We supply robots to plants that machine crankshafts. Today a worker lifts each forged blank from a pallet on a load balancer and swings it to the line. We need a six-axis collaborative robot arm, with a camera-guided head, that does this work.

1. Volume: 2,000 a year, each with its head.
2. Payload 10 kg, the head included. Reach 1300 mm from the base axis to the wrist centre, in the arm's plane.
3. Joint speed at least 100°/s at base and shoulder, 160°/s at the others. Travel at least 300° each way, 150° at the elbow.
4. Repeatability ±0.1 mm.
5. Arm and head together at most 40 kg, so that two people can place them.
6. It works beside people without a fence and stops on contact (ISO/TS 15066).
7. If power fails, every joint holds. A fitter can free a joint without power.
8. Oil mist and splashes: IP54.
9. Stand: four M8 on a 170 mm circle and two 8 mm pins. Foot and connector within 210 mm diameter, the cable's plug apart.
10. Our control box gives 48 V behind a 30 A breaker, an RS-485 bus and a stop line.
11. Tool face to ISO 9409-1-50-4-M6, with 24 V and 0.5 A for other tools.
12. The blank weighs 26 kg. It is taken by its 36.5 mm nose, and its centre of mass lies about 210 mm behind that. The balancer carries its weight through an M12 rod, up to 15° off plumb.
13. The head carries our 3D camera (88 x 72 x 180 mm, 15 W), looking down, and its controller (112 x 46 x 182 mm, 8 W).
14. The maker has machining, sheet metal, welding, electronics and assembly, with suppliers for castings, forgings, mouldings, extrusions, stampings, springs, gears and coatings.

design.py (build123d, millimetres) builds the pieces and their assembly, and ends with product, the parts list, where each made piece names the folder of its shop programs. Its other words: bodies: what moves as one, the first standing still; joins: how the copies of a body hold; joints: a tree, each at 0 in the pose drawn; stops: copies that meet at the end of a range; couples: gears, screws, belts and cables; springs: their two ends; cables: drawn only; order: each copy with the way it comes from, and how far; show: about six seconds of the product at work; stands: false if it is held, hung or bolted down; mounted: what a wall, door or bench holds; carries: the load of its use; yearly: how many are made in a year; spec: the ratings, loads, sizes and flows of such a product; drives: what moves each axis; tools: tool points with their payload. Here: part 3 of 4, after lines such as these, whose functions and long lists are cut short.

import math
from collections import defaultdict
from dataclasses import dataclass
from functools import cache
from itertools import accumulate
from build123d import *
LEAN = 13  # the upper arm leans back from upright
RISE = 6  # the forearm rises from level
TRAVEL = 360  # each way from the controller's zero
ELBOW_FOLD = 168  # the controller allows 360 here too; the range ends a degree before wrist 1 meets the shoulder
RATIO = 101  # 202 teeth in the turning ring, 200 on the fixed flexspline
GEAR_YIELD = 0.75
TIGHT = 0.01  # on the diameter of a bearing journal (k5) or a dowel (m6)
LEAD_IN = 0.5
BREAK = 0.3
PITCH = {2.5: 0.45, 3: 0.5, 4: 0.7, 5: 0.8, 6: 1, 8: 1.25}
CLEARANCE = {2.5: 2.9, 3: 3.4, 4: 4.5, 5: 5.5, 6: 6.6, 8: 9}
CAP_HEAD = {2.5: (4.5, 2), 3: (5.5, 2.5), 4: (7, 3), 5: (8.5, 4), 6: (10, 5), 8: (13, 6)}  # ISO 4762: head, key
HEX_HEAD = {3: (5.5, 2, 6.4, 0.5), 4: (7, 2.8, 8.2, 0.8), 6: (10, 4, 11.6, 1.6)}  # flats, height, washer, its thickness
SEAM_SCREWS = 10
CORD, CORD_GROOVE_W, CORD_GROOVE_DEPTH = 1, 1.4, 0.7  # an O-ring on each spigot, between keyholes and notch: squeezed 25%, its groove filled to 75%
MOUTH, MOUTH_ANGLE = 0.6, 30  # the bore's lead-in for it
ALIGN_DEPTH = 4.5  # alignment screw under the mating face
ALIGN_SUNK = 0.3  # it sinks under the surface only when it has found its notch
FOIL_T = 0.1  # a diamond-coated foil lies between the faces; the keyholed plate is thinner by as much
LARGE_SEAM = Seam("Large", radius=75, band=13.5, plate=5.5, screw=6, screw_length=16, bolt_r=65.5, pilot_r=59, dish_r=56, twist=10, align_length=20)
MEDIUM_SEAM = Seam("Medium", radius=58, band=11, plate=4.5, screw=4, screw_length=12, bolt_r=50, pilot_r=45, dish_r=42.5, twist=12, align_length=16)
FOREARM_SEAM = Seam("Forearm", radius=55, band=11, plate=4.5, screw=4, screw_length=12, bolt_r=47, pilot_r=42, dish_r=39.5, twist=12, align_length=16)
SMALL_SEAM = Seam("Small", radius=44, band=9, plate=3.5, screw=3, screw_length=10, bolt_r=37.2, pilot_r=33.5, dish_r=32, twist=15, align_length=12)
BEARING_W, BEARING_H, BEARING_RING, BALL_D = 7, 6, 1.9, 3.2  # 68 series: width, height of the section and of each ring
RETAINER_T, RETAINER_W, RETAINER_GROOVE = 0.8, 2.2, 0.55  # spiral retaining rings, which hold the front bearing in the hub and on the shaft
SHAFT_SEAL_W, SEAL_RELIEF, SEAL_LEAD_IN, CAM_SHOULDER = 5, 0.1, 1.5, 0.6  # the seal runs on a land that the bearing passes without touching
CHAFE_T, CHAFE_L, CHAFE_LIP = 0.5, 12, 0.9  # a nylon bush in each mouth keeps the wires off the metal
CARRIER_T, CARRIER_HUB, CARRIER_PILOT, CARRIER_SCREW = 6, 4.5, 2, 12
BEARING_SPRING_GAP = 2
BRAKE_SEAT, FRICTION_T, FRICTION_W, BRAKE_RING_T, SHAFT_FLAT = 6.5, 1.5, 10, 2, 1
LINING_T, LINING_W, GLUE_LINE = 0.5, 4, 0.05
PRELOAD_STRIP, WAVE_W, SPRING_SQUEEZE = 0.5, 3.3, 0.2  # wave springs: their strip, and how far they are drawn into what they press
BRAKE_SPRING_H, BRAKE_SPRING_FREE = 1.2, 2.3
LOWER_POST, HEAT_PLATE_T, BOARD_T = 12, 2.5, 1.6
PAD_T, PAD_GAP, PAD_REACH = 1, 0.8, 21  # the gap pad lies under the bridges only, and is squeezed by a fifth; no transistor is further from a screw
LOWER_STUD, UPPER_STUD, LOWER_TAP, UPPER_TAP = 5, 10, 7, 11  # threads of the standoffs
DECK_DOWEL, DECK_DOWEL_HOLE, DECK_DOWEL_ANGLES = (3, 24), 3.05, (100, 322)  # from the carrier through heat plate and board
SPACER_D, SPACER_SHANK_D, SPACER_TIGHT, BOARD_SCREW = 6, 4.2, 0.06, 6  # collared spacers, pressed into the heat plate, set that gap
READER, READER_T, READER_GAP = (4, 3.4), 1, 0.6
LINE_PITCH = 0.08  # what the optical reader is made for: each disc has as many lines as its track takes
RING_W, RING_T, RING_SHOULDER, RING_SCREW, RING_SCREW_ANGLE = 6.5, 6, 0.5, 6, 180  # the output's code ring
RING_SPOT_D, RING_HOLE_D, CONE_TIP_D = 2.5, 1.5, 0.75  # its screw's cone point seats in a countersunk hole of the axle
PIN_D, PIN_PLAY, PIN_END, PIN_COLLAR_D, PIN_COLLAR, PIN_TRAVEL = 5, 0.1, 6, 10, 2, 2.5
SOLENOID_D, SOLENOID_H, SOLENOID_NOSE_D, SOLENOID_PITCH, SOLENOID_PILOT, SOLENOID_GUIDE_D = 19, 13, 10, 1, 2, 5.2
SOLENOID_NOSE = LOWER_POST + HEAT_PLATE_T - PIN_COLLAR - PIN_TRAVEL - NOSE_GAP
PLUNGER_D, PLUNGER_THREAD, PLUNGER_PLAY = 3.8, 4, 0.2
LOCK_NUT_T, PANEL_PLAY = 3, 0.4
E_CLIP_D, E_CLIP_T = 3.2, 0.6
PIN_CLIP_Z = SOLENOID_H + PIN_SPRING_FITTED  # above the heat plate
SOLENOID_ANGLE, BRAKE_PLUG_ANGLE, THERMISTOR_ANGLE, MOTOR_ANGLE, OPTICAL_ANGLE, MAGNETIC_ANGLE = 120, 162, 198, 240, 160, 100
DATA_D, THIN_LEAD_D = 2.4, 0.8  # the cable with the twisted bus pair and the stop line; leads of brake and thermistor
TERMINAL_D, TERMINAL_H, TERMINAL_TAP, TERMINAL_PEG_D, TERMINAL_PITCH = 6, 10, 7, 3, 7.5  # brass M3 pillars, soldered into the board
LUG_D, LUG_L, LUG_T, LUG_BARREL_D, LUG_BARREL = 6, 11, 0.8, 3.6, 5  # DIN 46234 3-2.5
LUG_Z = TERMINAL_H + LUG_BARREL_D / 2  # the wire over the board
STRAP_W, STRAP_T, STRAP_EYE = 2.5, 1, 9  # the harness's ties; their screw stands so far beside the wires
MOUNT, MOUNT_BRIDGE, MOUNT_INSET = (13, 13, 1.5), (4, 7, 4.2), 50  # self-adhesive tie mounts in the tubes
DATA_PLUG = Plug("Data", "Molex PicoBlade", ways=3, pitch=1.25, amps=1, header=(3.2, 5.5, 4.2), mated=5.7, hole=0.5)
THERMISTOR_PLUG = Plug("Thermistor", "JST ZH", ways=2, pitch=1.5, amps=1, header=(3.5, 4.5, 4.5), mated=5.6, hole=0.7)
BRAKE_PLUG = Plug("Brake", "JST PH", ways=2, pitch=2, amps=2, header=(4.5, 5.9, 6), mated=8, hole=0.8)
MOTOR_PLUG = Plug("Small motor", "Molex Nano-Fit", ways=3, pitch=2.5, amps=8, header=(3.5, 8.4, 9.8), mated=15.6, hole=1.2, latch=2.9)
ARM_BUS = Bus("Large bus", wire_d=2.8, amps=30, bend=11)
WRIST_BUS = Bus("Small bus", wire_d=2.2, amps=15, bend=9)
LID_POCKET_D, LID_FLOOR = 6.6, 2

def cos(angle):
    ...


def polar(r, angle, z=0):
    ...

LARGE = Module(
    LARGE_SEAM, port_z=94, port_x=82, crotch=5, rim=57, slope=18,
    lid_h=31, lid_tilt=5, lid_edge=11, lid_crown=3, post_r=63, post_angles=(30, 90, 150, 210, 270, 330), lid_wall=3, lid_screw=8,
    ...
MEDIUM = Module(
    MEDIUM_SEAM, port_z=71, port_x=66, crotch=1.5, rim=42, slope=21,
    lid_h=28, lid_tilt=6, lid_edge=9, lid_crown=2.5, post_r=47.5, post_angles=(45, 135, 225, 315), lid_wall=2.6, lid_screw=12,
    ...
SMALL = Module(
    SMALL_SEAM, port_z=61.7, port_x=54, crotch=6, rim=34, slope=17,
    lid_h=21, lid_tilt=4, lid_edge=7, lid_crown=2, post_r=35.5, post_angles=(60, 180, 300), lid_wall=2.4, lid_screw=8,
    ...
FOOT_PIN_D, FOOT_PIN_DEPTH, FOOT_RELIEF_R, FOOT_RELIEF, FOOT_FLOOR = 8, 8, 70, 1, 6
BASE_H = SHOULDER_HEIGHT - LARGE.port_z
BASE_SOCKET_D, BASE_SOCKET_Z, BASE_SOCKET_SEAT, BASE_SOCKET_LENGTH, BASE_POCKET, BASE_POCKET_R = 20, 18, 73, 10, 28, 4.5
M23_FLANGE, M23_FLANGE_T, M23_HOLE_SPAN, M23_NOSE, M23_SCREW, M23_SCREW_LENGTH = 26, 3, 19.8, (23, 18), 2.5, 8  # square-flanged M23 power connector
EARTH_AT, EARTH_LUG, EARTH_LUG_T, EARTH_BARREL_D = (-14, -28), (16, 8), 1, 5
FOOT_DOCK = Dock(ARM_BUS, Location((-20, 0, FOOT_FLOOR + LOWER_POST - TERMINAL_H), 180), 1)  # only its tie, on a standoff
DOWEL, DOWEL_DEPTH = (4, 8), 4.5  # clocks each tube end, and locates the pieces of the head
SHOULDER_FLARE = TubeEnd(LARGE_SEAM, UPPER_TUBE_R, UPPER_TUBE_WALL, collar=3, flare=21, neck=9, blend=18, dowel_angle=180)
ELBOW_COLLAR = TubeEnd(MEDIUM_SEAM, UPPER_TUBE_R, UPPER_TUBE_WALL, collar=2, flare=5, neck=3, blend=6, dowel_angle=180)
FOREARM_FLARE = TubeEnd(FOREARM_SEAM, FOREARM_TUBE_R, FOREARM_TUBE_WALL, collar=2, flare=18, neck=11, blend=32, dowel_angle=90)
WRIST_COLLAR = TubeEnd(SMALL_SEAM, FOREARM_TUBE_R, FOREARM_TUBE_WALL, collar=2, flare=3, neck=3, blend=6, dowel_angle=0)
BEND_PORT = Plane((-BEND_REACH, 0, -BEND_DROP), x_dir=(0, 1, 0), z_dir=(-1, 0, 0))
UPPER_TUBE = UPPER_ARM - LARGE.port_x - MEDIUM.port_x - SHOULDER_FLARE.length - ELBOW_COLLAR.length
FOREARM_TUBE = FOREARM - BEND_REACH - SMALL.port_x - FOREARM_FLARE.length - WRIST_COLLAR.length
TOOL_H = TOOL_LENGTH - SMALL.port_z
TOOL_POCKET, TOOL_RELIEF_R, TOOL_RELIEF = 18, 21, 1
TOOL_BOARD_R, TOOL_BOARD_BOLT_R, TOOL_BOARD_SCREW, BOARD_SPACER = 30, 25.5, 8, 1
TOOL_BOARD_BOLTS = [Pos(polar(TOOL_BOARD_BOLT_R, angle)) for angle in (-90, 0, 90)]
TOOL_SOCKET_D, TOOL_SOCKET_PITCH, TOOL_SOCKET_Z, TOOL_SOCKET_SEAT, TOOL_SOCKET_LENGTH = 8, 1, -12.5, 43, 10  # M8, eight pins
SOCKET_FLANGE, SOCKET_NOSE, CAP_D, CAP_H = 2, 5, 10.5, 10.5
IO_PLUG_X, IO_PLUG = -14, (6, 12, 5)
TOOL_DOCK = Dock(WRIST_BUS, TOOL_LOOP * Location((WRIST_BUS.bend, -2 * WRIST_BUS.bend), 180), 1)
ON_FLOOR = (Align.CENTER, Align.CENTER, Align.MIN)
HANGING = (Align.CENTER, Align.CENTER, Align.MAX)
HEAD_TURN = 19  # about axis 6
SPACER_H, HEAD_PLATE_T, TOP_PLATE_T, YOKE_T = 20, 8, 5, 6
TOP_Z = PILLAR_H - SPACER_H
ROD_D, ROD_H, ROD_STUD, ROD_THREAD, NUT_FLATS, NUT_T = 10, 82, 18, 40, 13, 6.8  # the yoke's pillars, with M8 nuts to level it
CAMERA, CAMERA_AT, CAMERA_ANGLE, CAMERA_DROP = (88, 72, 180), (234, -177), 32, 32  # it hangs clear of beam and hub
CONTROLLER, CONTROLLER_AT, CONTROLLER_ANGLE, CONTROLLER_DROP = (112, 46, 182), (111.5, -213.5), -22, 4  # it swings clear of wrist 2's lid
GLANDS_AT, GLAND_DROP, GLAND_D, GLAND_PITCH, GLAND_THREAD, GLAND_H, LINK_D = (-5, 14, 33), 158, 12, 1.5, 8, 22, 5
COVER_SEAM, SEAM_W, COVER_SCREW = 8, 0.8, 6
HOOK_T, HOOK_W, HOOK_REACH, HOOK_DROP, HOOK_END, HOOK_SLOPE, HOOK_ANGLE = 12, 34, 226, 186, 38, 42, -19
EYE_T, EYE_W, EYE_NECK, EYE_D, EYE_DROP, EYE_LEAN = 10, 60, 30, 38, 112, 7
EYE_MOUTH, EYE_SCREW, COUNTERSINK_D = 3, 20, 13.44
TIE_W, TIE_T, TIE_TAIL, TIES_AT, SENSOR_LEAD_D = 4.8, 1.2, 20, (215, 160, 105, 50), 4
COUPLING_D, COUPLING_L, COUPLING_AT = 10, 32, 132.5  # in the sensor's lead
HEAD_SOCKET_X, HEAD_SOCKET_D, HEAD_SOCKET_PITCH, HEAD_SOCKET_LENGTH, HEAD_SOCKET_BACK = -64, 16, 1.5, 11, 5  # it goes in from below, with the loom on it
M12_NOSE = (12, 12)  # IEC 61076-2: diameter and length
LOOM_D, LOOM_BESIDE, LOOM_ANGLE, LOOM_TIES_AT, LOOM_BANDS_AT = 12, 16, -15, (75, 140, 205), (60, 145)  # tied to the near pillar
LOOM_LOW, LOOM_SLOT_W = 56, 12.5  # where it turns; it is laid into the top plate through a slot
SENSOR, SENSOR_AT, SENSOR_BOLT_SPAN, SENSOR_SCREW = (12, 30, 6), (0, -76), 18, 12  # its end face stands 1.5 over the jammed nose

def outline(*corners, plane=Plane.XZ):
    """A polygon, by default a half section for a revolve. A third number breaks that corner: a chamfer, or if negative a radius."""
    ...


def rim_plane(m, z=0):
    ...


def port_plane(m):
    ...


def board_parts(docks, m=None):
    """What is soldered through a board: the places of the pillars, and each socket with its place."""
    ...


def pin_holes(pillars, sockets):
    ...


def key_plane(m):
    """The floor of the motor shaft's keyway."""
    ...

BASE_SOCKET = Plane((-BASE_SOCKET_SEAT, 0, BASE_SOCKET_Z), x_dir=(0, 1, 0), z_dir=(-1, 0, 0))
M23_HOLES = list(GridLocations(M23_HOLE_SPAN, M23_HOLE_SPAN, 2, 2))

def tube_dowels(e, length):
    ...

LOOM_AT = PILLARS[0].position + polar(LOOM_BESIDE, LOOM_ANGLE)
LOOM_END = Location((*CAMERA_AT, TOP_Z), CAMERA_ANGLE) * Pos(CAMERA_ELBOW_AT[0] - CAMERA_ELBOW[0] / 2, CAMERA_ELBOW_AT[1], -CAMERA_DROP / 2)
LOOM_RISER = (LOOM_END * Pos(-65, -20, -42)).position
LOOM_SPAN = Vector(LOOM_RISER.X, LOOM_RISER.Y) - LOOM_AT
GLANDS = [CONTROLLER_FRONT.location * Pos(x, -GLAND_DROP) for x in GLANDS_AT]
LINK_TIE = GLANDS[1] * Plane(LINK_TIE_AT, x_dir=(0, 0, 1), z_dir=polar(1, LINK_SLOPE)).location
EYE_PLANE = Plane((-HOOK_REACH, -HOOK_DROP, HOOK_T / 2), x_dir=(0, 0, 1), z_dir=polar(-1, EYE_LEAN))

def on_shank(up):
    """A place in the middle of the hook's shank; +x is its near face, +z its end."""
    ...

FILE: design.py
@cache
def make_tube_tie(bus):
    """Through a mount's bridge and round the bunch that lies on it."""
    under, over = MOUNT[2] + STRAP_T + 0.2, MOUNT_BRIDGE[2]
    with BuildPart() as tie:
        with BuildSketch():
            for strap, mode in ((STRAP_T, Mode.ADD), (0, Mode.SUBTRACT)):
                with Locations((0, over + bus.bunch_r)):
                    Circle(bus.bunch_r + strap, mode=mode)
                    Rectangle(MOUNT_BRIDGE[0] + 2 * strap, over + bus.bunch_r - under + strap, align=(Align.CENTER, Align.MAX), mode=mode)
        extrude(amount=STRAP_W / 2, both=True)
    return tie.part


@cache
def make_io_plug():
    with BuildPart() as plug:
        Box(*IO_PLUG, align=ON_FLOOR)
        chamfer(plug.edges().filter_by(Axis.X).group_by(Axis.Z)[-1][0], 1)
    return plug.part


def socket_mouth(d, depth, pins):
    """The room round a round socket's pins, from z = 0 downward."""
    with BuildPart() as mouth:
        with Locations((0, 0, -depth)):
            Cylinder(d / 2 - 1.2, depth, align=ON_FLOOR)
            with PolarLocations(d / 5, pins):
                Cylinder(0.3 * d / pins, depth - 1, align=ON_FLOOR, mode=Mode.SUBTRACT)
    return mouth.part


@cache
def make_base_socket():
    (d, length), body_r = M23_NOSE, (BASE_SOCKET_D - PANEL_PLAY) / 2
    top, mouth = M23_FLANGE_T + length, socket_mouth(d, length / 2, 8)
    with BuildPart() as socket:
        with BuildSketch():
            RectangleRounded(M23_FLANGE, M23_FLANGE, 3)
            with Locations(*M23_HOLES):
                Circle(CLEARANCE[M23_SCREW] / 2, mode=Mode.SUBTRACT)
        extrude(amount=M23_FLANGE_T)
        revolve(outline((0, -BASE_SOCKET_LENGTH), (body_r, -BASE_SOCKET_LENGTH, LEAD_IN), (body_r, 0), (d / 2 - 1, 0), (d / 2 - 1, top - length / 2), (d / 2, top - length / 2), (d / 2, top, LEAD_IN), (0, top)))
        with Locations((0, 0, top)):
            add(mouth, mode=Mode.SUBTRACT)
    return socket.part


@cache
def make_earth_lug():
    length, width = EARTH_LUG
    with BuildPart() as lug:
        with BuildSketch():
            Circle(width / 2)
            Rectangle(length, EARTH_BARREL_D, align=(Align.MAX, Align.CENTER))
            Circle(CLEARANCE[4] / 2, mode=Mode.SUBTRACT)
        extrude(amount=EARTH_LUG_T)
        with BuildSketch(Plane.YZ.offset(-length)), Locations((0, (EARTH_BARREL_D + EARTH_LUG_T) / 2)):
            Circle(EARTH_BARREL_D / 2)
        extrude(amount=length / 2)
    return lug.part


@cache
def make_panel_socket(d, length, flange_d, nose_d, nose, pins):
    """A round socket with a threaded body; its flange, which has a seal under it, lies on z = 0."""
    mouth = socket_mouth(nose_d, nose - 1, pins)
    with BuildPart() as socket:
        Cylinder(d / 2, length, align=HANGING)
        Cylinder(flange_d / 2, SOCKET_FLANGE, align=ON_FLOOR)
        Cylinder(nose_d / 2, SOCKET_FLANGE + nose, align=ON_FLOOR)
        with Locations((0, 0, SOCKET_FLANGE + nose)):
            add(mouth, mode=Mode.SUBTRACT)
    return socket.part


@cache
def make_head_socket():
    """For mounting from behind: its flange lies under z = 0."""
    nose_d, top = M12_NOSE[0], HEAD_SOCKET_LENGTH + M12_NOSE[1]
    mouth = socket_mouth(nose_d, M12_NOSE[1] - 1, 8)
    with BuildPart() as socket:
        Cylinder(HEAD_SOCKET_D / 2 - 1, HEAD_SOCKET_BACK, align=HANGING)
        extrude(hexagon(HEAD_SOCKET_D + 3, 0), -LOCK_NUT_T)
        Cylinder(HEAD_SOCKET_D / 2, HEAD_SOCKET_LENGTH, align=ON_FLOOR)
        Cylinder(nose_d / 2, top, align=ON_FLOOR)
        with Locations((0, 0, top)):
            add(mouth, mode=Mode.SUBTRACT)
    return socket.part


def shank(d, length):
    return outline((0, -length), (d / 2, -length, 0.12 * d), (d / 2, 0), (0, 0))


def hexagon(flats, z):
    with BuildSketch(Plane.XY.offset(z)) as sketch:
        RegularPolygon(flats / 2, 6, major_radius=False, rotation=30)
    return sketch.sketch


@cache
def make_cap_screw(d, length):
    head, key = CAP_HEAD[d]
    with BuildPart() as screw:
        revolve(shank(d, length))
        revolve(outline((0, 0), (head / 2, 0), (head / 2, d, 0.09 * d), (0, d)))
        extrude(hexagon(key, d), -0.55 * d, mode=Mode.SUBTRACT)
    return screw.part


@cache
def make_lid_screw(length):
    with BuildPart() as screw:
        revolve(shank(3, length))
        revolve(outline((0, 0), (2.8, 0), (2.8, 2.4, -1.3), (0, 2.4)))
        extrude(hexagon(2.4, 2.4), -1.4, mode=Mode.SUBTRACT)
    return screw.part


@cache
def make_seam_screw(s):
    flats, height, washer_d, washer_t = HEX_HEAD[s.screw]
    with BuildPart() as screw:
        revolve(shank(s.screw, s.screw_length - washer_t))
        Cylinder(washer_d / 2, washer_t, align=ON_FLOOR)
        extrude(hexagon(flats, washer_t), height)
    return screw.part


@cache
def make_hex_bolt(d, length):
    with BuildPart() as bolt:
        revolve(shank(d, length))
        extrude(hexagon(HEX_HEAD[d][0], 0), HEX_HEAD[d][1])
    return bolt.part


@cache
def make_cover_screw():
    with BuildPart() as screw:
        revolve(shank(4, COVER_SCREW))
        revolve(outline((0, 0), (3.8, 0), (3.8, 0.6), (1.9, 2.2), (0, 2.2)))
        extrude(hexagon(2.5, 2.2), -1.3, mode=Mode.SUBTRACT)
    return screw.part


@cache
def make_eye_screw():
    with BuildPart() as screw:
        revolve(shank(6, EYE_SCREW))
        Cone(3, COUNTERSINK_D / 2, COUNTERSINK_D / 2 - 3, align=HANGING)
        extrude(hexagon(4, 0), -2.2, mode=Mode.SUBTRACT)
    return screw.part


@cache
def make_yoke_nut():
    with BuildPart() as nut:
        extrude(hexagon(NUT_FLATS, 0), NUT_T)
        Hole(4)
    return nut.part


@cache
def make_set_screw(length):
    with BuildPart() as screw:
        revolve(shank(3, length))
        extrude(hexagon(1.5, 0), -2.5, mode=Mode.SUBTRACT)
    return screw.part


@cache
def make_ring_screw():
    with BuildPart() as screw:
        revolve(outline((0, -RING_SCREW), (1.5, -RING_SCREW, 1.5 - CONE_TIP_D / 2), (1.5, 0), (0, 0)))
        extrude(hexagon(1.5, 0), -2, mode=Mode.SUBTRACT)
    return screw.part


@cache
def make_spacer(bore_d):
    shank_r, end = (SPACER_SHANK_D + SPACER_TIGHT) / 2, 0.1 - HEAT_PLATE_T
    with BuildPart() as spacer:
        revolve(outline((bore_d / 2, end), (shank_r, end, BREAK), (shank_r, 0), (SPACER_D / 2, 0), (SPACER_D / 2, PAD_GAP), (bore_d / 2, PAD_GAP)))
    return spacer.part


@cache
def make_lock_nut(d):
    with BuildPart() as nut:
        extrude(hexagon(d + 3, 0), -LOCK_NUT_T)
        Hole(d / 2)
    return nut.part


@cache
def make_dowel(d, length):
    r = (d + TIGHT) / 2
    with BuildPart() as dowel:
        revolve(outline((0, 0), (r, 0, d / 10), (r, length, d / 10), (0, length)))
    return dowel.part


@cache
def make_standoff(length, stud=UPPER_STUD, tap=UPPER_TAP):
    with BuildPart() as standoff:
        extrude(hexagon(5, 0), length)
        revolve(shank(3, stud))
        with Locations((0, 0, length)):
            Cylinder(1.5, tap, align=HANGING, mode=Mode.SUBTRACT)
    return standoff.part


@cache
def make_tool_board():
    with BuildPart() as board:
        with BuildSketch():
            Circle(TOOL_BOARD_R)
            with Locations(*TOOL_BOARD_BOLTS):
                Circle(1.6, mode=Mode.SUBTRACT)
        extrude(amount=BOARD_T)
        extrude(pin_holes(*board_parts([TOOL_DOCK])), BOARD_T, mode=Mode.SUBTRACT)
    return board.part


# ================================================================ where everything stands
X, Y, Z = Vector(1, 0, 0), Vector(0, 1, 0), Vector(0, 0, 1)
UPPER_WAY, FOREARM_WAY = Z.rotate(Axis.X, LEAN), Y.rotate(Axis.X, RISE)
FLIP = Rot(180, 0, 0)

pieces, places, bodies = {}, defaultdict(list), defaultdict(list, foot=[])
joins, joints, couples, drives, stops, springs, cables, order, closing = [], [], [], [], [], [], [], [], []


def point(at, *where):
    return (at * Pos(*where)).position


def way(at, *direction):
    return point(at, *direction) - at.position


def made(name, material, finish, **more):
    pieces[name] = {"folder": name.lower().replace(" ", "_"), "material": material, "finish": finish, **more}
    return name


def bought(name, what, finish=None, grams=None, **more):
    pieces[name] = {"bought": what, **({"finish": finish} if finish else {}), **({"grams": grams} if grams else {}), **more}
    return name

def thread(male, d, start, end, pitch=None):
    return {"male": male, "d": d, "pitch": pitch or PITCH[d], "from": start, "to": end}


def put(piece, at, body):
    places[piece].append(at)
    bodies[body].append(f"{piece}-{len(places[piece])}")
    return bodies[body][-1]


def step(copies, direction, travel, **more):
    return {"put": [copies] if isinstance(copies, str) else copies, "from": direction, "travel": travel, **more}


def lock_nut(d, pitch, at, body):
    return put(bought(f"Lock nut M{d}", f"panel lock nut M{d} x {pitch:g}", "zinc steel", material="steel", threads=[thread(False, d, (0, 0, 0), (0, 0, -LOCK_NUT_T), pitch)]), at, body)


def cap_screws(d, length, spots, body):
    piece = bought(f"Cap screw M{d}x{length}", f"ISO4762 M{d}x{length}")
    return [put(piece, at, body) for at in spots]


def dowels(size, spots, body, host):
    piece = bought("Dowel {}x{}".format(*size), "ISO2338 {}x{}".format(*size))
    copies = [put(piece, at, body) for at in spots]
    joins.extend([copy, host, "press"] for copy in copies)
    return copies


def connect(s, at, body, steps, group, keyholes_arrive):
    """A greased O-ring is stretched into the spigot's groove, and ten screws are preset in the tapped side, through a friction foil; the keyholes pass over their heads and twist home.
    The alignment screw locks the twist, an open spanner tightens the ten through the band, and the rings cover them."""
    washer_t, axis = HEX_HEAD[s.screw][3], way(at, 0, 0, 1)
    screw = bought(f"Connection screw M{s.screw}", f"hexagon screw with captive washer ISO 10644 M{s.screw}x{s.screw_length}, 10.9", "zinc steel", material="steel",
                   threads=[thread(True, s.screw, (0, 0, 0), (0, 0, washer_t - s.screw_length))])
    screws = [put(screw, at * Pos(0, 0, s.plate) * spot, body) for spot in s.screws]
    foil = put(bought(f"{s.name} friction foil", f"diamond-coated steel friction foil, {FOIL_T} mm thick, with {SEAM_SCREWS} holes", "steel", material="steel"), at, body)
    steps.extend([step(foil, axis, 20), step(screws, axis, 20)])
    sign = 1 if keyholes_arrive else -1
    o_ring = put(bought(f"{s.name} O-ring", f"ORING {2 * (s.pilot_r - CORD):g}x{CORD}", "black rubber", material="rubber NBR"), at * Pos(0, 0, -MOUTH - CORD_GROOVE_W / 2), body)
    (group["steps"] if keyholes_arrive else order).append({"put": [o_ring], "in_place": "opened"})
    order.extend([group, step("@" + group["group"], axis * sign, 25, turn={"at": at.position, "axis": axis, "angle": -sign * s.twist})])
    align = bought(f"Alignment screw M3x{s.align_length}", f"ISO4026 M3x{s.align_length}")  # with thread sealant
    order.append(step(put(align, at * Pos(s.radius - ALIGN_SUNK, 0, -ALIGN_DEPTH) * Rot(0, 90, 0), body), way(at, 1, 0, 0), 25))
    slide_ring = put(made(f"{s.name} slide ring", "PTFE", "#c4c6c8 plastic", flexible=True), at * Pos(0, 0, 0.1), body)
    flat_ring = put(made(f"{s.name} flat ring", "rubber NBR", "black rubber"), at * Pos(0, 0, 0.1), body)
    order.extend([{"put": [slide_ring], "in_place": "opened"}, {"put": [flat_ring], "in_place": "opened"}])  # the flat ring waits on the barrel and is slid over


GRAMS = {  # estimated from like catalogue parts
    "Large": dict(flexspline=195, outer_race=930, inner_race=570, rollers=90, circular_spline=440, wave_generator=305, stator=1605, rotor=593, bearing=30, seal=22),
    "Medium": dict(flexspline=110, outer_race=455, inner_race=220, rollers=35, circular_spline=200, wave_generator=170, stator=645, rotor=206, bearing=21, seal=10),
    "Small": dict(flexspline=55, outer_race=195, inner_race=80, rollers=15, circular_spline=75, wave_generator=80, stator=240, rotor=70, bearing=18, seal=5),
}


def fit_drive(m, at, output_at, case, rotor, output):
    """Housing, motor, gear and output flange; gives the steps that build the motor, those that close the front, and the copies that the joint names."""
    n, g, back = m.name, GRAMS[m.name], way(at, 0, 0, 1)
    deep, bore = m.port_z + m.radius + 30, round(2 * m.journal_r)

    def z(height):
        return at * Pos(0, 0, height)

    housing = put(made(f"{n} housing", "aluminium A356", "#77787b paint"), at, case)
    shaft_seal = put(bought(f"{n} shaft seal", f"rotary lip seal {bore} x {2 * m.shaft_seal_r:g} x {SHAFT_SEAL_W}, NBR", "black rubber", 7, material="rubber NBR"),
                     z(m.shaft_seal_z) * FLIP, case)  # its lip faces the gear's grease
    motor = f"frameless three-phase servo motor {2 * m.stator_r:g} x {m.stack}, 18 slots, 16 poles, with thermistor, 48 V, {m.amps} A and {m.peak / RATIO / GEAR_YIELD:.2f} N m peak"
    stator = put(bought(f"{n} stator", motor, "copper", g["stator"]), z(m.stack_z), case)
    magnets = put(bought(f"{n} rotor", motor, "steel", g["rotor"]), z(m.stack_z), rotor)
    shaft = put(made(f"{n} motor shaft", "steel C45", "blackened steel"), at, rotor)
    bearing, seats = f"BEARING 680{bore // 5}" if bore <= 25 else "sealed ball bearing 6807, 35 x 47 x 7", (m.bearing_z, m.carrier_z - CARRIER_HUB)
    inner = [put(bought(f"{n} bearing inner ring", bearing, "steel", g["bearing"] / 3), z(seat), rotor) for seat in seats]
    outer = [put(bought(f"{n} bearing outer ring", bearing, "steel", g["bearing"] * 2 / 3), z(seat), case) for seat in seats]
    retainers = [  # with them the front bearing takes the wave generator's thrust both ways
        put(bought(f"{n} {seat} retainer", f"spiral retaining ring, circlip for a {2 * r:g} mm {seat}", "steel", material="spring steel", flexible=True), z(m.bearing_z - RETAINER_T), body)
        for seat, r, body in (("bore", m.bearing_r, case), ("shaft", m.journal_r, rotor))]
    preload = put(bought(f"{n} preload spring", f"wave spring washer for a {2 * m.bearing_r:g} mm bore, {m.preload} N at {BEARING_SPRING_GAP} mm", "steel", material="spring steel", flexible=True), z(seats[1] + BEARING_W - SPRING_SQUEEZE), case)
    carrier = put(made(f"{n} rear carrier", "aluminium 6061-T6", "aluminium"), z(m.carrier_z), case)
    carrier_screws = cap_screws(3, CARRIER_SCREW, [at * Pos(polar(m.carrier_bolt_r, angle, m.carrier_z + CARRIER_T)) for angle in m.carrier_angles], case)
    pins = dowels(DECK_DOWEL, [z(m.carrier_z) * Pos(spot) for spot in m.dowels], case, carrier)
    key = put(bought(f"{n} key", f"parallel key DIN 6885 A {m.key[0]} x {m.key[0]} x {m.key[1]}", "steel", material="steel"), at * key_plane(m).location, rotor)

    reducer = f"strain wave reducer size {m.gear_size}, high-torque hollow hat type with crossed roller bearing, {RATIO}:1"  # its rings are made to this arm's outline
    tapped = [thread(False, m.gear_screw, spot.position, spot.position + Z * m.ring_w) for spot in m.flange_holes]
    fixed, turning = z(m.gear_z), output_at * Pos(0, 0, m.gear_z)
    gear = {part: put(bought(f"{n} {part}", reducer, "steel", g[part.replace(" ", "_")], material="steel", **more), where, body) for part, where, body, more in (
        ("flexspline", fixed, case, {}), ("outer race", fixed, case, {}), ("rollers", turning, output, {}), ("inner race", turning, output, {}),
        ("circular spline", turning, output, {"threads": tapped}), ("wave generator", fixed, rotor, {}))}
    gear_screws = cap_screws(m.gear_screw, m.gear_screw_length, [z(m.gear_back - m.gear_grip) * spot * FLIP for spot in m.gear_holes], case)
    clip = put(bought(f"{n} circlip", f"circlip, retaining ring DIN 471 for a {2 * m.seat_r:g} mm shaft", "blackened steel", material="spring steel", flexible=True), z(m.cam_z - m.clip_t), rotor)
    seal = put(bought(f"{n} output seal", f"rotary lip seal {2 * m.seam.pilot_r:g} x {2 * m.seal_r:g} x {m.seal_w}, NBR, made to order", "black rubber", g["seal"], material="rubber NBR"), z(m.seam.band + 0.5), case)
    flange = put(made(f"{n} output flange", "aluminium 7075-T6", "aluminium"), output_at, output)
    axle = put(made(f"{n} hollow axle", "aluminium 6061-T6", "aluminium"), at * Location((0, 0, m.axle_z), RING_SCREW_ANGLE), output)
    bush = bought(f"{n} chafe bush", f"flanged nylon grommet sleeve {2 * (m.axle_bore_r - CHAFE_T):g} x {2 * m.axle_bore_r:g} x {CHAFE_L}", "white plastic", material="PA6")
    bushes = [put(bush, mouth, output) for mouth in (z(m.boss_z) * FLIP, z(m.axle_z + m.axle_length))]
    felt = put(made(f"{n} felt ring", "felt", "felt"), output_at * Pos(0, 0, m.recess_z), output)
    flange_screws = cap_screws(m.gear_screw, m.flange_screw_length, [output_at * Pos(0, 0, m.gear_z - m.web) * spot * FLIP for spot in m.flange_holes], output)

    joins.extend([[shaft_seal, housing, "press"], [seal, housing, "press"], [stator, housing, "glue"], [magnets, shaft, "glue"], [axle, flange, "glue"], [felt, flange, "glue"]])
    joins.extend([copy, shaft, "press"] for copy in inner)
    joins.extend([copy, axle, "glue"] for copy in bushes)
    motor_steps = [
        {"put": [housing]}, step(stator, back, deep), step([inner[0], outer[0]], -back, 70), step(retainers[0], -back, 70),
        {"group": rotor, "steps": [{"put": [shaft]}, step(magnets, back, 70), step([inner[1], outer[1]], back, 30)]},
        step("@" + rotor, back, deep), step(preload, back, deep),
        {"group": carrier, "steps": [{"put": [carrier]}, step(pins, back, 10)]}, step("@" + carrier, back, deep), step(carrier_screws, back, deep),
        step(retainers[1], -back, 70)]
    gear_steps = [
        step(shaft_seal, -back, 70),
        {"put": [key], "path": [way(at, 5, 0, 0), -back * 40]}, step(list(gear.values()), -back, 70), step(gear_screws, -back, 80), step(clip, -back, 30), step(seal, -back, 20),
        {"group": flange, "steps": [{"put": [flange]}, step(axle, back, 20), step(felt, back, m.axle_length), step(bushes[0], -back, 25), step(bushes[1], back, 15)]},
        step("@" + flange, -back, m.axle_length + 10), step(flange_screws, -back, 40)]
    return motor_steps, gear_steps, [stator, magnets], [gear["wave generator"], gear["circular spline"]], shaft, carrier


def fit_brake(m, at, case, rotor, pin_body, carrier):
    """The slipping ring on the motor shaft, and the pin that catches it; drawn without power, the pin up.
    Before the code disc goes on, the slip torque is measured and the shim chosen to give 550, 265 or 100 N m at the joint, within 10%: twice what weight and
    payload ask, and under the gears' momentary limits of 840, 370 and 190. The springs are pressed by 1.1, so one step of shim is 5%, and the shims span
    a friction of 0.3 to 0.45 together with 0.2 either way in the stack.
    From under a lobe, 1.3 N lifts the 8 g pin by 0.8 mm or more before the next one comes at full speed (3.4 ms at the wrists): eight times its edge's break.
    Gives the steps on the shaft, and those on the heat plate."""
    n, back, slip = m.name, way(at, 0, 0, 1), f"{pin_body} ring"

    def on_shaft(piece, *heights, body=rotor):
        return [put(piece, at * Pos(0, 0, z), body) for z in heights]

    washers = on_shaft(made(f"{n} friction washer", "stainless steel 430", "steel"), m.carrier_z + BRAKE_SEAT, m.brake_spring_z - FRICTION_T)
    linings = on_shaft(made(f"{n} brake lining", "phenolic laminate", "#6b4a2b plastic"), m.brake_z - LINING_T, m.brake_z + BRAKE_RING_T)  # woven friction grade
    ring, = on_shaft(made(f"{n} brake ring", "spring steel", "blackened steel"), m.brake_z, body=slip)
    spring = bought(f"{n} brake spring", f"wave spring washer for a {2 * m.seat_r:g} mm shaft, {BRAKE_SPRING_FREE} mm free, {m.brake_load} N at {BRAKE_SPRING_H} mm", "steel", material="spring steel", flexible=True)
    nest = on_shaft(spring, *[m.brake_spring_z - SPRING_SQUEEZE + k * m.brake_strip for k in range(m.brake_springs)])
    shim, = on_shaft(made(f"{n} brake shim", "stainless spring steel 301", "steel"), m.shim_z)
    stack = ["@" + washers[0], ring, "@" + washers[1], *nest, shim, *on_shaft(f"{n} circlip", m.brake_clip_z)]
    lined = [{"group": washer, "steps": [{"put": [washer]}, step(lining, back * side, 5)]} for washer, lining, side in zip(washers, linings, (1, -1))]
    joins.extend([lining, washer, "glue"] for washer, lining in zip(washers, linings))
    joints.append({"name": slip, "type": "hinge", "on": rotor, "moves": slip, "at": point(at, 0, 0, m.brake_z), "axis": back, "holds_by": [linings[1], ring], "after": {pin_body: PIN_TRAVEL}})

    pin_at, on_plate = (at * Rot(0, 0, SOLENOID_ANGLE) * Pos(m.pin_r, 0, z) for z in (m.carrier_z + CARRIER_T + PIN_TRAVEL, m.plate_z + HEAT_PLATE_T))
    unit, shoulder = f"push solenoid 12 V 6 W intermittent, {SOLENOID_D} x {SOLENOID_H}, coned armature, 1.5 N at {PIN_TRAVEL} mm, threaded nose", PIN_END - SOLENOID_NOSE
    solenoid = put(bought("Brake solenoid", unit, "zinc steel", 22, threads=[thread(True, SOLENOID_NOSE_D, (0, 0, -SOLENOID_PILOT), (0, 0, -SOLENOID_NOSE), SOLENOID_PITCH)]), on_plate, case)
    plunger = put(bought("Brake plunger", unit, "steel", 5, threads=[thread(True, 3, (0, 0, shoulder), (0, 0, shoulder - PLUNGER_THREAD))]), on_plate, pin_body)
    nut = lock_nut(SOLENOID_NOSE_D, SOLENOID_PITCH, on_plate * Pos(0, 0, -HEAT_PLATE_T), case)
    pin = put(made("Brake pin", "alloy steel 42CrMo4", "blackened steel"), pin_at, pin_body)
    coil = put(made("Pin spring", "spring steel", "steel"), on_plate * Pos(0, 0, SOLENOID_H), case)
    clip = put(bought("Pin clip", f"DIN6799 {E_CLIP_D}"), on_plate * Pos(0, 0, PIN_CLIP_Z), pin_body)
    joints.append({"name": pin_body, "type": "slide", "on": case, "moves": pin_body, "at": pin_at.position, "axis": -back, "range": [0, PIN_TRAVEL]})
    stops.extend([{"joint": pin_body, "at": 0, "between": [pin, solenoid]}, {"joint": pin_body, "at": PIN_TRAVEL, "between": [pin, carrier]}])
    springs.append({"copy": coil, "from": [case, point(on_plate, 0, 0, SOLENOID_H)], "to": [pin_body, point(on_plate, 0, 0, PIN_CLIP_Z)]})
    plate_steps = [step([solenoid, plunger], back, 15), step(nut, -back, 12), step(pin, -back, 10), step(coil, back, 15), step(clip, way(on_plate, -X), 8)]
    return [*lined, *(step(copy, back, 70) for copy in stack)], plate_steps


def reader_places(m):
    """The motor's reader under the board, and the output's on top of it."""
    return Rot(0, 0, OPTICAL_ANGLE) * Pos(m.optical_r, 0, m.board_z - READER_T), Rot(0, 0, MAGNETIC_ANGLE) * Pos(m.magnetic_r, 0, m.board_top)


def board_screws(spots, body):
    return [put(bought("Board screw", f"ISO7045 M3x{BOARD_SCREW}"), at, body) for at in spots]


def standoff(name, length, stud, tap):
    return bought(name, f"hexagon standoff M3 x {length}, male-female", "brass", material="brass",
                  threads=[thread(True, 3, (0, 0, 0), (0, 0, -stud)), thread(False, 3, (0, 0, length), (0, 0, length - tap))])


def fit_tie(bus, at, body):
    tie = put(bought(f"{bus.name} tie", f"screw-mount cable tie {STRAP_W} x 100, M3 eye", "white plastic", material="PA6"), at, body)
    return [step(tie, way(at, Z), 30), step(board_screws([at * Pos(0, 0, STRAP_T)], body), way(at, Z), 30)]


def fit_connectors(docks, m, top, body, board):
    """Pillars and sockets on a board whose upper face is at top. Gives them, and the steps that wire the board."""
    spots, headers = board_parts(docks, m)
    pillar = bought("Terminal pillar", f"solder-in screw terminal M3, tinned brass, {TERMINAL_D} x {TERMINAL_H}, 50 A", "zinc steel", material="brass",
                    threads=[thread(False, 3, (0, 0, TERMINAL_H), (0, 0, TERMINAL_H - TERMINAL_TAP))])
    soldered, plugs, up = [put(pillar, top * spot, body) for spot in spots], [], way(top, Z)
    for p, spot in headers:
        rating, grams = f"{p.series}, {p.ways}-way, {p.pitch:g} mm pitch, {p.amps} A", round(math.prod(p.header) / 1000, 1)
        soldered.append(put(bought(f"{p.name} socket", f"keyed board connector, header {rating}", "black plastic", grams), top * spot, body))
        plugs.append(put(bought(f"{p.name} plug", f"keyed wire connector, crimp plug {rating}", "white plastic", grams), top * spot, body))
        joins.append([plugs[-1], soldered[-1], "press"])
    joins.extend([copy, board, "solder"] for copy in soldered)
    seats = [top * spot * Pos(0, 0, TERMINAL_H) for spot in [spot for dock in docks for spot in dock.terminals] + (m.phase_terminals if m else [])]
    lugs = [put(bought("Wire lug", "crimp ring terminal DIN 46234 3-2.5, barrel sleeved", "zinc steel", material="copper"), seat, body) for seat in seats]
    wiring = [step(plugs + lugs, up, 45), step(board_screws([seat * Pos(0, 0, LUG_T) for seat in seats], body), up, 45)]
    return soldered, wiring + [move for dock in docks for move in fit_tie(dock.bus, top * dock.tie, body)]


def fit_electronics(m, at, case, rotor, output, shaft, solenoid_steps):
    """Encoders, heat plate, board and standoffs, none of them bonded; the plugs and the lid wait until the arm stands.
    The disc on the motor gives the joint's fine position; the ring on the axle tells which turn the motor is in, and checks it.
    Gives the step that presses the disc on, and those for the rest."""
    n, back = m.name, way(at, 0, 0, 1)

    def posts(z):
        return [at * Rot(0, 0, angle) * Pos(m.post_r, 0, z) for angle in m.post_angles]

    disc = put(bought(f"{n} encoder disc", f"reflective optical code disc on a press-on steel hub, bore {2 * m.seat_r:g}, {m.lines} lines on a {2 * m.optical_r:g} mm track", "chrome", 4),
               at * Pos(0, 0, m.brake_clip_z + m.clip_t), rotor)
    lower = [put(standoff("Lower standoff", LOWER_POST, LOWER_STUD, LOWER_TAP), spot, case) for spot in posts(m.carrier_z + CARRIER_T)]
    plate = put(made(f"{n} heat plate", "aluminium 5052-H32", "aluminium"), at * Pos(0, 0, m.plate_z), case)
    on_plate, top = at * Pos(0, 0, m.board_z - PAD_GAP), at * Pos(0, 0, m.board_top)
    pad = put(made(f"{n} thermal pad", "silicone", "#d8a0a8 plastic"), on_plate, case)  # a soft, tacky gap filler grade, 3 W/mK
    spacer = f"knurled press-in spacer, shank {SPACER_SHANK_D}, collar {SPACER_D} x {PAD_GAP}"
    spacers = [put(bought("Plain spacer", f"{spacer}, bore 3.2", "zinc steel", material="steel"), on_plate * Pos(spot), case) for spot in m.posts]
    spacers += [put(bought("Tapped spacer", f"{spacer}, M3", "zinc steel", material="steel", threads=[thread(False, 3, (0, 0, PAD_GAP), (0, 0, 0.1 - HEAT_PLATE_T))]),
                    on_plate * Pos(spot), case) for spot in m.board_screws]
    board = put(made(f"{n} drive board", "FR4", "green plastic"), at * Pos(0, 0, m.board_z), case)
    under, over = reader_places(m)
    optical = put(bought("Optical reader", f"reflective incremental encoder chip for a line pitch of {LINE_PITCH} mm, 3.3 V 0.06 W", "black plastic", 0.1), at * under, case)
    magnetic = put(bought(f"{n} magnetic reader", f"off-axis absolute magnetic encoder chip for poles {m.pole_w:g} mm wide, 18 bit, 3.3 V 0.1 W", "black plastic", 0.1), at * over, case)
    sockets, wiring = fit_connectors([m.port_dock, m.axle_dock], m, top, case, board)
    ring_at, screw_hole = at * Location((0, 0, m.code_ring_z), RING_SCREW_ANGLE), thread(False, 3, (m.axle_r + RING_W, 0, RING_T / 2), (m.ring_bore_r, 0, RING_T / 2))
    code = f"{m.pole_pairs} and {m.pole_pairs - 1} pole pairs, master poles {m.pole_w:g} mm wide"
    ring = put(bought(f"{n} encoder ring", f"two-track magnetic code ring on a hub, bore {2 * m.ring_bore_r:g}, {code}", "aluminium", 9, threads=[screw_hole]), ring_at, output)
    cone_screw = bought("Ring screw", f"cone point set screw ISO 4027 M3x{RING_SCREW}", "blackened steel", material="steel", threads=[thread(True, 3, (0, 0, 0), (0, 0, 1.2 - RING_SCREW))])
    ring_screw = put(cone_screw, ring_at * Pos(m.ring_seat_r - (RING_SPOT_D - CONE_TIP_D) / 2 + RING_SCREW, 0, RING_T / 2) * Rot(0, 90, 0), output)
    lengths = [m.post_length(angle) for angle in m.post_angles]
    upper = [put(standoff(f"Lid standoff {length}", length, UPPER_STUD, UPPER_TAP), spot, case) for length, spot in zip(lengths, posts(m.board_top))]
    sleeve = put(bought(f"{n} lead sleeve", f"silicone grommet sleeve for three leads of {m.lead_d:g} mm", "black rubber", material="silicone"),
                 at * Location(polar(m.lead_r, MOTOR_ANGLE, m.carrier_z), MOTOR_ANGLE + 90), case)
    joins.extend([[sleeve, plate, "press"], [disc, shaft, "press"], [optical, board, "solder"], [magnetic, board, "solder"], *([copy, plate, "press"] for copy in spacers)])

    seal = put(made(f"{n} lid seal", "foam", "black rubber"), at * rim_plane(m, m.port_z + m.rim).location, case)  # closed-cell EPDM
    lid = put(made(f"{n} lid", "ABS", "#aed9e4 plastic"), at * Pos(0, 0, m.lid_z), case)
    screw = bought(f"Lid screw M3x{m.lid_screw}", f"ISO7045 M3x{m.lid_screw}")  # with a T10 recess and a sealing coat under the head
    screws = [put(screw, spot * Pos(0, 0, length + LID_FLOOR), case) for length, spot in zip(lengths, posts(m.board_top))]
    closing.extend([*wiring, step(seal, back, 55), step(lid, back, 55), step(screws, back, 25)])
    return step(disc, back, 60), [
        step(lower, back, 70), {"group": plate, "steps": [{"put": [plate]}, step(spacers, back, 10), *solenoid_steps]}, step("@" + plate, back, 70), step(pad, back, 60),
        {"group": board, "steps": [{"put": [board]}, step([*sockets, magnetic], back, 10), step(optical, -back, 10)]},
        step("@" + board, back, 60), step(board_screws([top * Pos(spot) for spot in m.board_screws], case), back, 60),
        step(sleeve, back, 70), step(ring, back, 50), step(ring_screw, way(ring_at, X), 8), step(upper, back, 60)]


def fit_module(name, m, output_at, port_way, case, output, housing_turns, angle, travel=TRAVEL):
    """One joint on the connection at output_at; angle is the controller's for the pose as drawn. Gives the housing's place and its group."""
    back = way(output_at, 0, 0, 1)
    at = Plane(output_at.position, x_dir=port_way, z_dir=back).location
    rotor, pin_body, centre = f"{name} rotor", f"{name} brake", point(at, 0, 0, m.port_z)
    on, moves, axis = (output, case, back) if housing_turns else (case, output, -back)
    if name == "elbow":
        axis = back  # axes 2, 3 and 4 count the same way round
    joints.append({"name": name, "type": "hinge", "on": on, "moves": moves, "at": centre, "axis": axis, "range": [-travel - angle, travel - angle], "after": {pin_body: PIN_TRAVEL}})
    joints.append({"name": rotor, "type": "hinge", "on": case, "moves": rotor, "at": centre, "axis": axis})
    motor_steps, gear_steps, motor, mesh, shaft, carrier = fit_drive(m, at, output_at, case, rotor, output)
    brake_steps, solenoid_steps = fit_brake(m, at, case, rotor, pin_body, carrier)
    disc_step, deck_steps = fit_electronics(m, at, case, rotor, output, shaft, solenoid_steps)
    # The disc is pressed on while the front is open: the shaft's nose stands on a ring anvil, and the bearings take no force.
    steps = [*motor_steps, *brake_steps, disc_step, *gear_steps, *deck_steps]
    couples.append({"follows": rotor, "drive": name, "ratio": -RATIO if housing_turns else RATIO, "between": mesh, "unit": True})
    drives.append({"joint": name, "by": motor, "rated": m.rated, "peak": m.peak, "speed": m.speed, "brake": True})
    wire_module(m, at, case)
    return at, {"group": f"{name} module", "steps": steps}


def fit_tube(name, length, at, ends, body, far_x, bus):
    """A tube with its two bonded ends, each dowelled before the glue sets, and its harness tied in near each end.
    Gives the place of the far connection, the group, and the harness's stations."""
    (near_name, near), (far_name, far) = ends
    along = way(at, 0, 0, 1)
    far_at = Plane(point(at, 0, 0, near.length + length + far.length), x_dir=far_x, z_dir=-along).location
    tube = put(made(name, "aluminium 6063-T6", "aluminium"), at * Pos(0, 0, near.length), body)
    fittings = [put(made(piece, "aluminium 6061-T6", "aluminium"), spot, body) for piece, spot in ((near_name, at), (far_name, far_at))]
    pins = dowels(DOWEL, [at * Pos(0, 0, near.length) * plane.location * FLIP for plane in tube_dowels(near, length)], body, tube)
    joins.extend([fitting, tube, "glue"] for fitting in fittings)
    joins.extend([pin, fitting, "press"] for pin, fitting in zip(pins, fittings))
    walls = [at * Pos(0, near.tube_wall - near.tube_r, near.length + z) for z in (MOUNT_INSET, length - MOUNT_INSET)]
    mounts = [put(bought(f"{name} mount", f"self-adhesive cable tie mount {MOUNT[0]} x {MOUNT[1]}", "white plastic", material="PA6"), spot, body) for spot in walls]
    ties = [put(bought(f"{name} tie", f"cable tie {STRAP_W} x 100", "white plastic", material="PA6", flexible=True), spot, body) for spot in walls]
    joins.extend([*([mount, tube, "glue"] for mount in mounts), *([tie, mount, "tie"] for tie, mount in zip(ties, mounts))])
    steps = [{"put": [tube]}, *({"put": [mount], "path": [way(at, 0, 5, 0), along * side * 2 * MOUNT_INSET]} for mount, side in zip(mounts, (-1, 1))), {"put": ties, "in_place": "tied"},
             step(fittings[0], -along, 30), step(fittings[1], along, 30), step(pins, way(at, polar(1, near.dowel_angle)), 15)]
    return far_at, {"group": name.lower(), "steps": steps}, [station(body, spot, (0, MOUNT_BRIDGE[2] + bus.bunch_r, 0), Z) for spot in walls]


# ---------------------------------------------------------------- wires
def station(body, at, where, direction):
    return body, point(at, where), way(at, direction).normalized()


def backward(stations):
    return [(body, where, -direction) for body, where, direction in reversed(stations)]


def lay(stations, d, colour):
    cables.append({"d": d, "finish": f"{colour} plastic", "through": stations})


def fan(dock, top, body):
    """A harness's end on a board: for the red and the black wire and the data cable, the stations from the tie to lug or plug."""
    bus = dock.bus
    in_tie = [station(body, top * dock.place * Pos(0, 0, bus.level) * Rot(dock.hand * turn, 0, 0), (0, 0, bus.lay_r), X) for turn in (120, 0, -120)]
    ends = [[station(body, top * spot, (-LUG_L, 0, LUG_Z), X)] for spot in dock.terminals]
    ends.append([station(body, top * dock.data_turn, (0, 0, LUG_Z), X), station(body, top * dock.socket, (0, 0, DATA_PLUG.mated), X / 5 - Z)])
    return [[first, *rest] for first, rest in zip(in_tie, ends)]


def lay_harness(bus, near, run, far):
    """The bunch from the tie of one fan, along the run, to the tie of another; what twist that takes is spread over its length."""
    def tie(wires):
        return wires[0][0][0], sum((wire[0][1] for wire in wires), Vector()) / 3, wires[0][0][2]

    def turned(spoke, axis, angle):
        return spoke.rotate(Axis((0, 0, 0), axis), angle) if axis.length > 1e-6 else spoke

    line = [*backward([tie(near)]), *run, tie(far)]
    lengths = list(accumulate((b[1] - a[1]).length for a, b in zip(line, line[1:])))
    for start, end, d, colour in zip(near, far, (bus.wire_d, bus.wire_d, DATA_D), ("red", "black", "white")):
        spokes = [start[0][1] - line[0][1]]
        for (_, _, before), (_, _, after) in zip(line, line[1:]):
            spokes.append(turned(spokes[-1], before.cross(after), before.get_angle(after)))
        goal = end[0][1] - line[-1][1]
        twist = math.degrees(math.atan2(round(spokes[-1].cross(goal).dot(line[-1][2]), 6) + 0, spokes[-1].dot(goal)))
        between = [(body, where + turned(spoke, along, twist * length / lengths[-1]), along) for (body, where, along), spoke, length in zip(run, spokes[1:], lengths)]
        lay([*backward(start), *between, *end], d, colour)


def out_by_port(m, at, case):
    """The fan at the board's rim, and the run down past the motor to the middle of the side port."""
    bus = m.port_bus
    wall_x = m.stator_r + m.wall + bus.bunch_r + 0.5
    run = [((m.riser_x, 0, m.board_top + bus.level - bus.bend), -Z), ((wall_x, 0, m.port_z + bus.bend), -Z), ((wall_x + bus.bend, 0, m.port_z), X)]
    return fan(m.port_dock, at * Pos(0, 0, m.board_top), case), [station(case, at, *stop) for stop in run]


def out_by_axle(m, at, case, output):
    """The fan beside the code ring, and the run down the hollow axle, in which the wires twist."""
    bus, turned = m.axle_bus, at * Rot(0, 0, m.axle_run)
    level, mouth = m.board_top + bus.level, m.axle_z + 3
    run = [(case, (bus.bend, 0, level), -X), (case, (0, 0, level - bus.bend), -Z), (output, (0, 0, (level + mouth) / 2), -Z), (output, (0, 0, mouth), -Z)]
    return fan(m.axle_dock, at * Pos(0, 0, m.board_top), case), [station(body, turned, *stop) for body, *stop in run]


def link(bus, near, far, between=()):
    lay_harness(bus, near[0], [*near[1], *between, *backward(far[1])], far[0])


def wire_module(m, at, case):
    top = at * Pos(0, 0, m.board_top)
    turned, winding = top * Rot(0, 0, MOTOR_ANGLE), m.carrier_z - 1 - m.board_top
    for k, colour in zip((-1, 0, 1), ("yellow", "green", "blue")):
        run = [(turned, (m.lead_r, k * m.lead_pitch, z), Z) for z in (winding, LUG_Z - m.lead_bend)]
        if m.plugged:
            height, y = MOTOR_PLUG.mated, k * MOTOR_PLUG.pitch
            run += [(turned, (m.lead_r, y, height), Z), (turned, (m.lead_r - m.lead_bend, y, height + 3 * m.lead_d), -X), (top * m.motor_socket, (0, y, height), -Z)]
        else:
            run.append((top * m.phase_terminals[k + 1], (-LUG_L, 0, LUG_Z), X))
        lay([station(case, *stop) for stop in run], m.lead_d, colour)

    def pair(start, z, angle, plug, colour):
        """Two thin leads: up from start, level above the board, and down into their plug."""
        span, snug, bend = polar(m.rim_plug_r, angle) - start, THIN_LEAD_D + 0.2, 5 * THIN_LEAD_D
        toward, socket, level = top * Plane(start, x_dir=span, z_dir=Z).location, top * Rot(0, 0, angle), max(z, plug.mated + 2) + bend
        run = [*[((0, 0, height), Z) for height in sorted({round(z, 3), round(level - bend, 3)})], ((bend, 0, level), X), ((span.length - bend, 0, level), X)]
        pitch = math.copysign(plug.pitch, way(toward, Y).dot(way(socket, Y)))
        for side in (-0.5, 0.5):
            lay([*(station(case, toward * Pos(0, side * snug), *stop) for stop in run), station(case, socket, (m.rim_plug_r, side * pitch, plug.mated), -Z)], THIN_LEAD_D, colour)

    pair(Vector(m.pin_r, SOLENOID_D / 2 - 2).rotate(Axis.Z, SOLENOID_ANGLE), SOLENOID_H - PAD_GAP - BOARD_T, BRAKE_PLUG_ANGLE, BRAKE_PLUG, "orange")
    pair(Vector(m.lead_r, -1.55 * m.lead_pitch).rotate(Axis.Z, MOTOR_ANGLE), winding, THERMISTOR_ANGLE, THERMISTOR_PLUG, "brown")


# ---------------------------------------------------------------- from the foot outward
base, base_socket_at, lug_at = put(made("Base bracket", "aluminium 6061-T6", "aluminium"), Location(), "foot"), BASE_SOCKET.location, Pos(*EARTH_AT, FOOT_FLOOR)
base_socket = put(bought("Base socket", "M23 power connector with square flange and gasket, 30 A, for supply, earth, RS-485 and stop line from the control box", "chrome", 55), base_socket_at, "foot")
lug = put(bought("Earth lug", "toothed crimp ring terminal M4, 2.5 mm2", "zinc steel", material="copper"), lug_at, "foot")
order += [{"put": [base]}, step(base_socket, -X, 45), step(cap_screws(M23_SCREW, M23_SCREW_LENGTH, [base_socket_at * Pos(0, 0, M23_FLANGE_T) * spot for spot in M23_HOLES], "foot"), -X, 45),
          step(lug, Z, 35), step(cap_screws(4, 6, [lug_at * Pos(0, 0, EARTH_LUG_T)], "foot"), Z, 40)]
order += [step(put(standoff("Lower standoff", LOWER_POST, LOWER_STUD, LOWER_TAP), FOOT_DOCK.tie * Pos(0, 0, -LOWER_POST), "foot"), Z, 35), *fit_tie(ARM_BUS, FOOT_DOCK.tie, "foot")]

out_1 = Pos(0, 0, BASE_H)
at_1, group = fit_module("base", LARGE, out_1, X, "link 1", "foot", True, 0)
connect(LARGE_SEAM, out_1, "foot", order, group, True)

out_2 = at_1 * port_plane(LARGE).location
at_2, group = fit_module("shoulder", LARGE, out_2, UPPER_WAY, "link 2", "link 1", True, LEAN - 90)
connect(LARGE_SEAM, out_2, "link 1", order, group, True)

port_2 = at_2 * port_plane(LARGE).location
port_3, group, upper_run = fit_tube("Upper tube", UPPER_TUBE, port_2, [("Shoulder flare", SHOULDER_FLARE), ("Elbow collar", ELBOW_COLLAR)], "link 2", X, ARM_BUS)
connect(LARGE_SEAM, port_2, "link 2", order, group, True)

out_3 = Plane((port_3 * port_plane(MEDIUM).location.inverse()).position, x_dir=-FOREARM_WAY, z_dir=X).location
at_3, group = fit_module("elbow", MEDIUM, out_3, -UPPER_WAY, "link 2", "link 3", False, RISE - LEAN - 90, ELBOW_FOLD)
connect(MEDIUM_SEAM, port_3, "link 2", group["steps"], group, False)

bend = put(made("Elbow bend", "aluminium A356", "#77787b paint"), out_3, "link 3")
group = {"group": "elbow bend", "steps": [{"put": [bend]}]}
connect(MEDIUM_SEAM, out_3, "link 3", group["steps"], group, False)

bend_port = out_3 * BEND_PORT.location
port_4, group, forearm_run = fit_tube("Forearm tube", FOREARM_TUBE, bend_port, [("Forearm flare", FOREARM_FLARE), ("Wrist collar", WRIST_COLLAR)], "link 3", -X, WRIST_BUS)
connect(FOREARM_SEAM, bend_port, "link 3", order, group, True)

out_4 = Plane((port_4 * port_plane(SMALL).location.inverse()).position, x_dir=-Y, z_dir=-X).location
at_4, group = fit_module("wrist 1", SMALL, out_4, -FOREARM_WAY, "link 3", "link 4", False, -90 - RISE)
connect(SMALL_SEAM, port_4, "link 3", group["steps"], group, False)

out_5 = Plane((out_4 * port_plane(SMALL).location.inverse()).position, x_dir=Z, z_dir=-Y).location
at_5, group = fit_module("wrist 2", SMALL, out_5, -X, "link 4", "link 5", False, 90)
connect(SMALL_SEAM, out_4, "link 4", group["steps"], group, False)

out_6 = Plane((out_5 * port_plane(SMALL).location.inverse()).position, x_dir=polar(1, HEAD_TURN - 90), z_dir=Z).location
at_6, group = fit_module("wrist 3", SMALL, out_6, -Y, "link 5", "link 6", False, 0)
connect(SMALL_SEAM, out_5, "link 5", group["steps"], group, False)

bracket = put(made("Tool bracket", "aluminium 6061-T6", "aluminium"), out_6, "link 6")
board_top = out_6 * Pos(0, 0, BOARD_SPACER + BOARD_T - TOOL_POCKET)
board_spacer = bought("Board spacer", f"nylon spacer 3.2 x {SPACER_D} x {BOARD_SPACER}", "white plastic", material="PA6")
board_spacers = [put(board_spacer, out_6 * Pos(0, 0, -TOOL_POCKET) * spot, "link 6") for spot in TOOL_BOARD_BOLTS]
tool_board = put(made("Tool board", "FR4", "green plastic"), board_top * Pos(0, 0, -BOARD_T), "link 6")
tool_sockets, tool_wiring = fit_connectors([TOOL_DOCK], None, board_top, "link 6", tool_board)
io_plug = put(bought("IO connector", "keyed board connector with its plug, 8-way, 1.25 mm pitch, side entry, 1 A", "white plastic", 1), board_top * Pos(IO_PLUG_X, 0), "link 6")
joins.append([io_plug, tool_board, "solder"])
socket_at = out_6 * Location((-TOOL_SOCKET_SEAT, 0, TOOL_SOCKET_Z), (0, -90, 0))
tool_socket = put(bought("Tool socket", "M8 panel connector, 8 pins, 24 V 0.6 A, with its lead", "chrome", 6, threads=[
    thread(True, TOOL_SOCKET_D, (0, 0, 0), (0, 0, -TOOL_SOCKET_LENGTH), TOOL_SOCKET_PITCH),
    thread(True, TOOL_SOCKET_D, (0, 0, SOCKET_FLANGE), (0, 0, SOCKET_FLANGE + SOCKET_NOSE), TOOL_SOCKET_PITCH)]), socket_at, "link 6")
cap = put(made("Socket cap", "aluminium 6061-T6", "aluminium"), socket_at * Pos(0, 0, SOCKET_FLANGE), "link 6")
group = {"group": "tool end", "steps": [
    {"put": [bracket]}, step(board_spacers, Z, 30), {"group": "tool board", "steps": [{"put": [tool_board]}, step([*tool_sockets, io_plug], Z, 10)]}, step("@tool board", Z, 30),
    step(cap_screws(3, TOOL_BOARD_SCREW, [board_top * spot for spot in TOOL_BOARD_BOLTS], "link 6"), Z, 30),
    step(tool_socket, way(socket_at, Z), 20), step(cap, way(socket_at, Z), 15), *tool_wiring]}
connect(SMALL_SEAM, out_6, "link 6", group["steps"], group, False)
order += closing

TOOL_FACE = point(out_6, 0, 0, -TOOL_H)

def wire_head(at, socket_at, camera_at, controller_at, hook_at, body):
    """The loom from the yoke to the camera, three links from there to the controller, and the sensor's lead down the hook."""
    eye_at = hook_at * EYE_PLANE.location
    ties = [(hook_at * on_shank(up), ((HOOK_T + SENSOR_LEAD_D) / 2 + 0.1, 0, 0), Z) for up in TIES_AT]
    upper, lower = ((hook_at * on_shank(COUPLING_AT), (HOOK_T / 2 + 3, 0, side * COUPLING_L / 2), Z) for side in (-1, 1))
    runs = [
        (LOOM_D, "black", [
            (socket_at, (0, 0, -HEAD_SOCKET_BACK), -Z), (at, LOOM_AT + Z * (TOP_Z + TOP_PLATE_T), -Z), (at, LOOM_AT + Z * LOOM_LOW, -Z),
            *[(at, LOOM_AT + LOOM_SPAN * (1 - cos(turn)) / 2 + Z * (LOOM_LOW - LOOM_SPAN.length * cos(turn - 90) / 2), LOOM_SPAN.normalized() * cos(turn - 90) - Z * cos(turn))
              for turn in (45, 90, 135, 180)],
            (at, LOOM_AT + LOOM_SPAN + Z * LOOM_BANDS_AT[1], Z), (at, LOOM_RISER, Z), (at * LOOM_END, (0, 0, 0), X)]),
        *[(LINK_D, colour, [
            (controller_at * gland, (0, 0, GLAND_H), Z), (controller_at * LINK_TIE, (0, (k - 1) * LINK_D, 0), Z),
            (controller_at, (CONTROLLER[0] / 2 + 5, -CONTROLLER[1] / 2 - 4, -75 - 12 * k), Vector(0.2, 0.8, 0.6).normalized()), (camera_at, (-CAMERA[0] / 2, 0, -42 - 10 * k), X)])
          for k, (gland, colour) in enumerate(zip(GLANDS, ("white", "black", "black")))],
        (SENSOR_LEAD_D, "grey", [(controller_at, (-CONTROLLER[0] / 2, -14, -174), -X), (at, (10, -196, -10), -Z), (hook_at, (-54, -22, HOOK_T + 8), -Y), *ties[:2], upper]),
        (SENSOR_LEAD_D, "grey", [
            lower, *ties[2:], (eye_at, (EYE_NECK / 2, 10, 0), Vector(0, -0.5, 1).normalized()), (eye_at, (6, -25, EYE_T + 10), -Y),
            (eye_at, (0, SENSOR_AT[1] + SENSOR[1] / 2, EYE_T + SENSOR[2] / 2), -Y)])]
    for d, colour, run in runs:
        lay([station(body, *stop) for stop in run], d, colour)
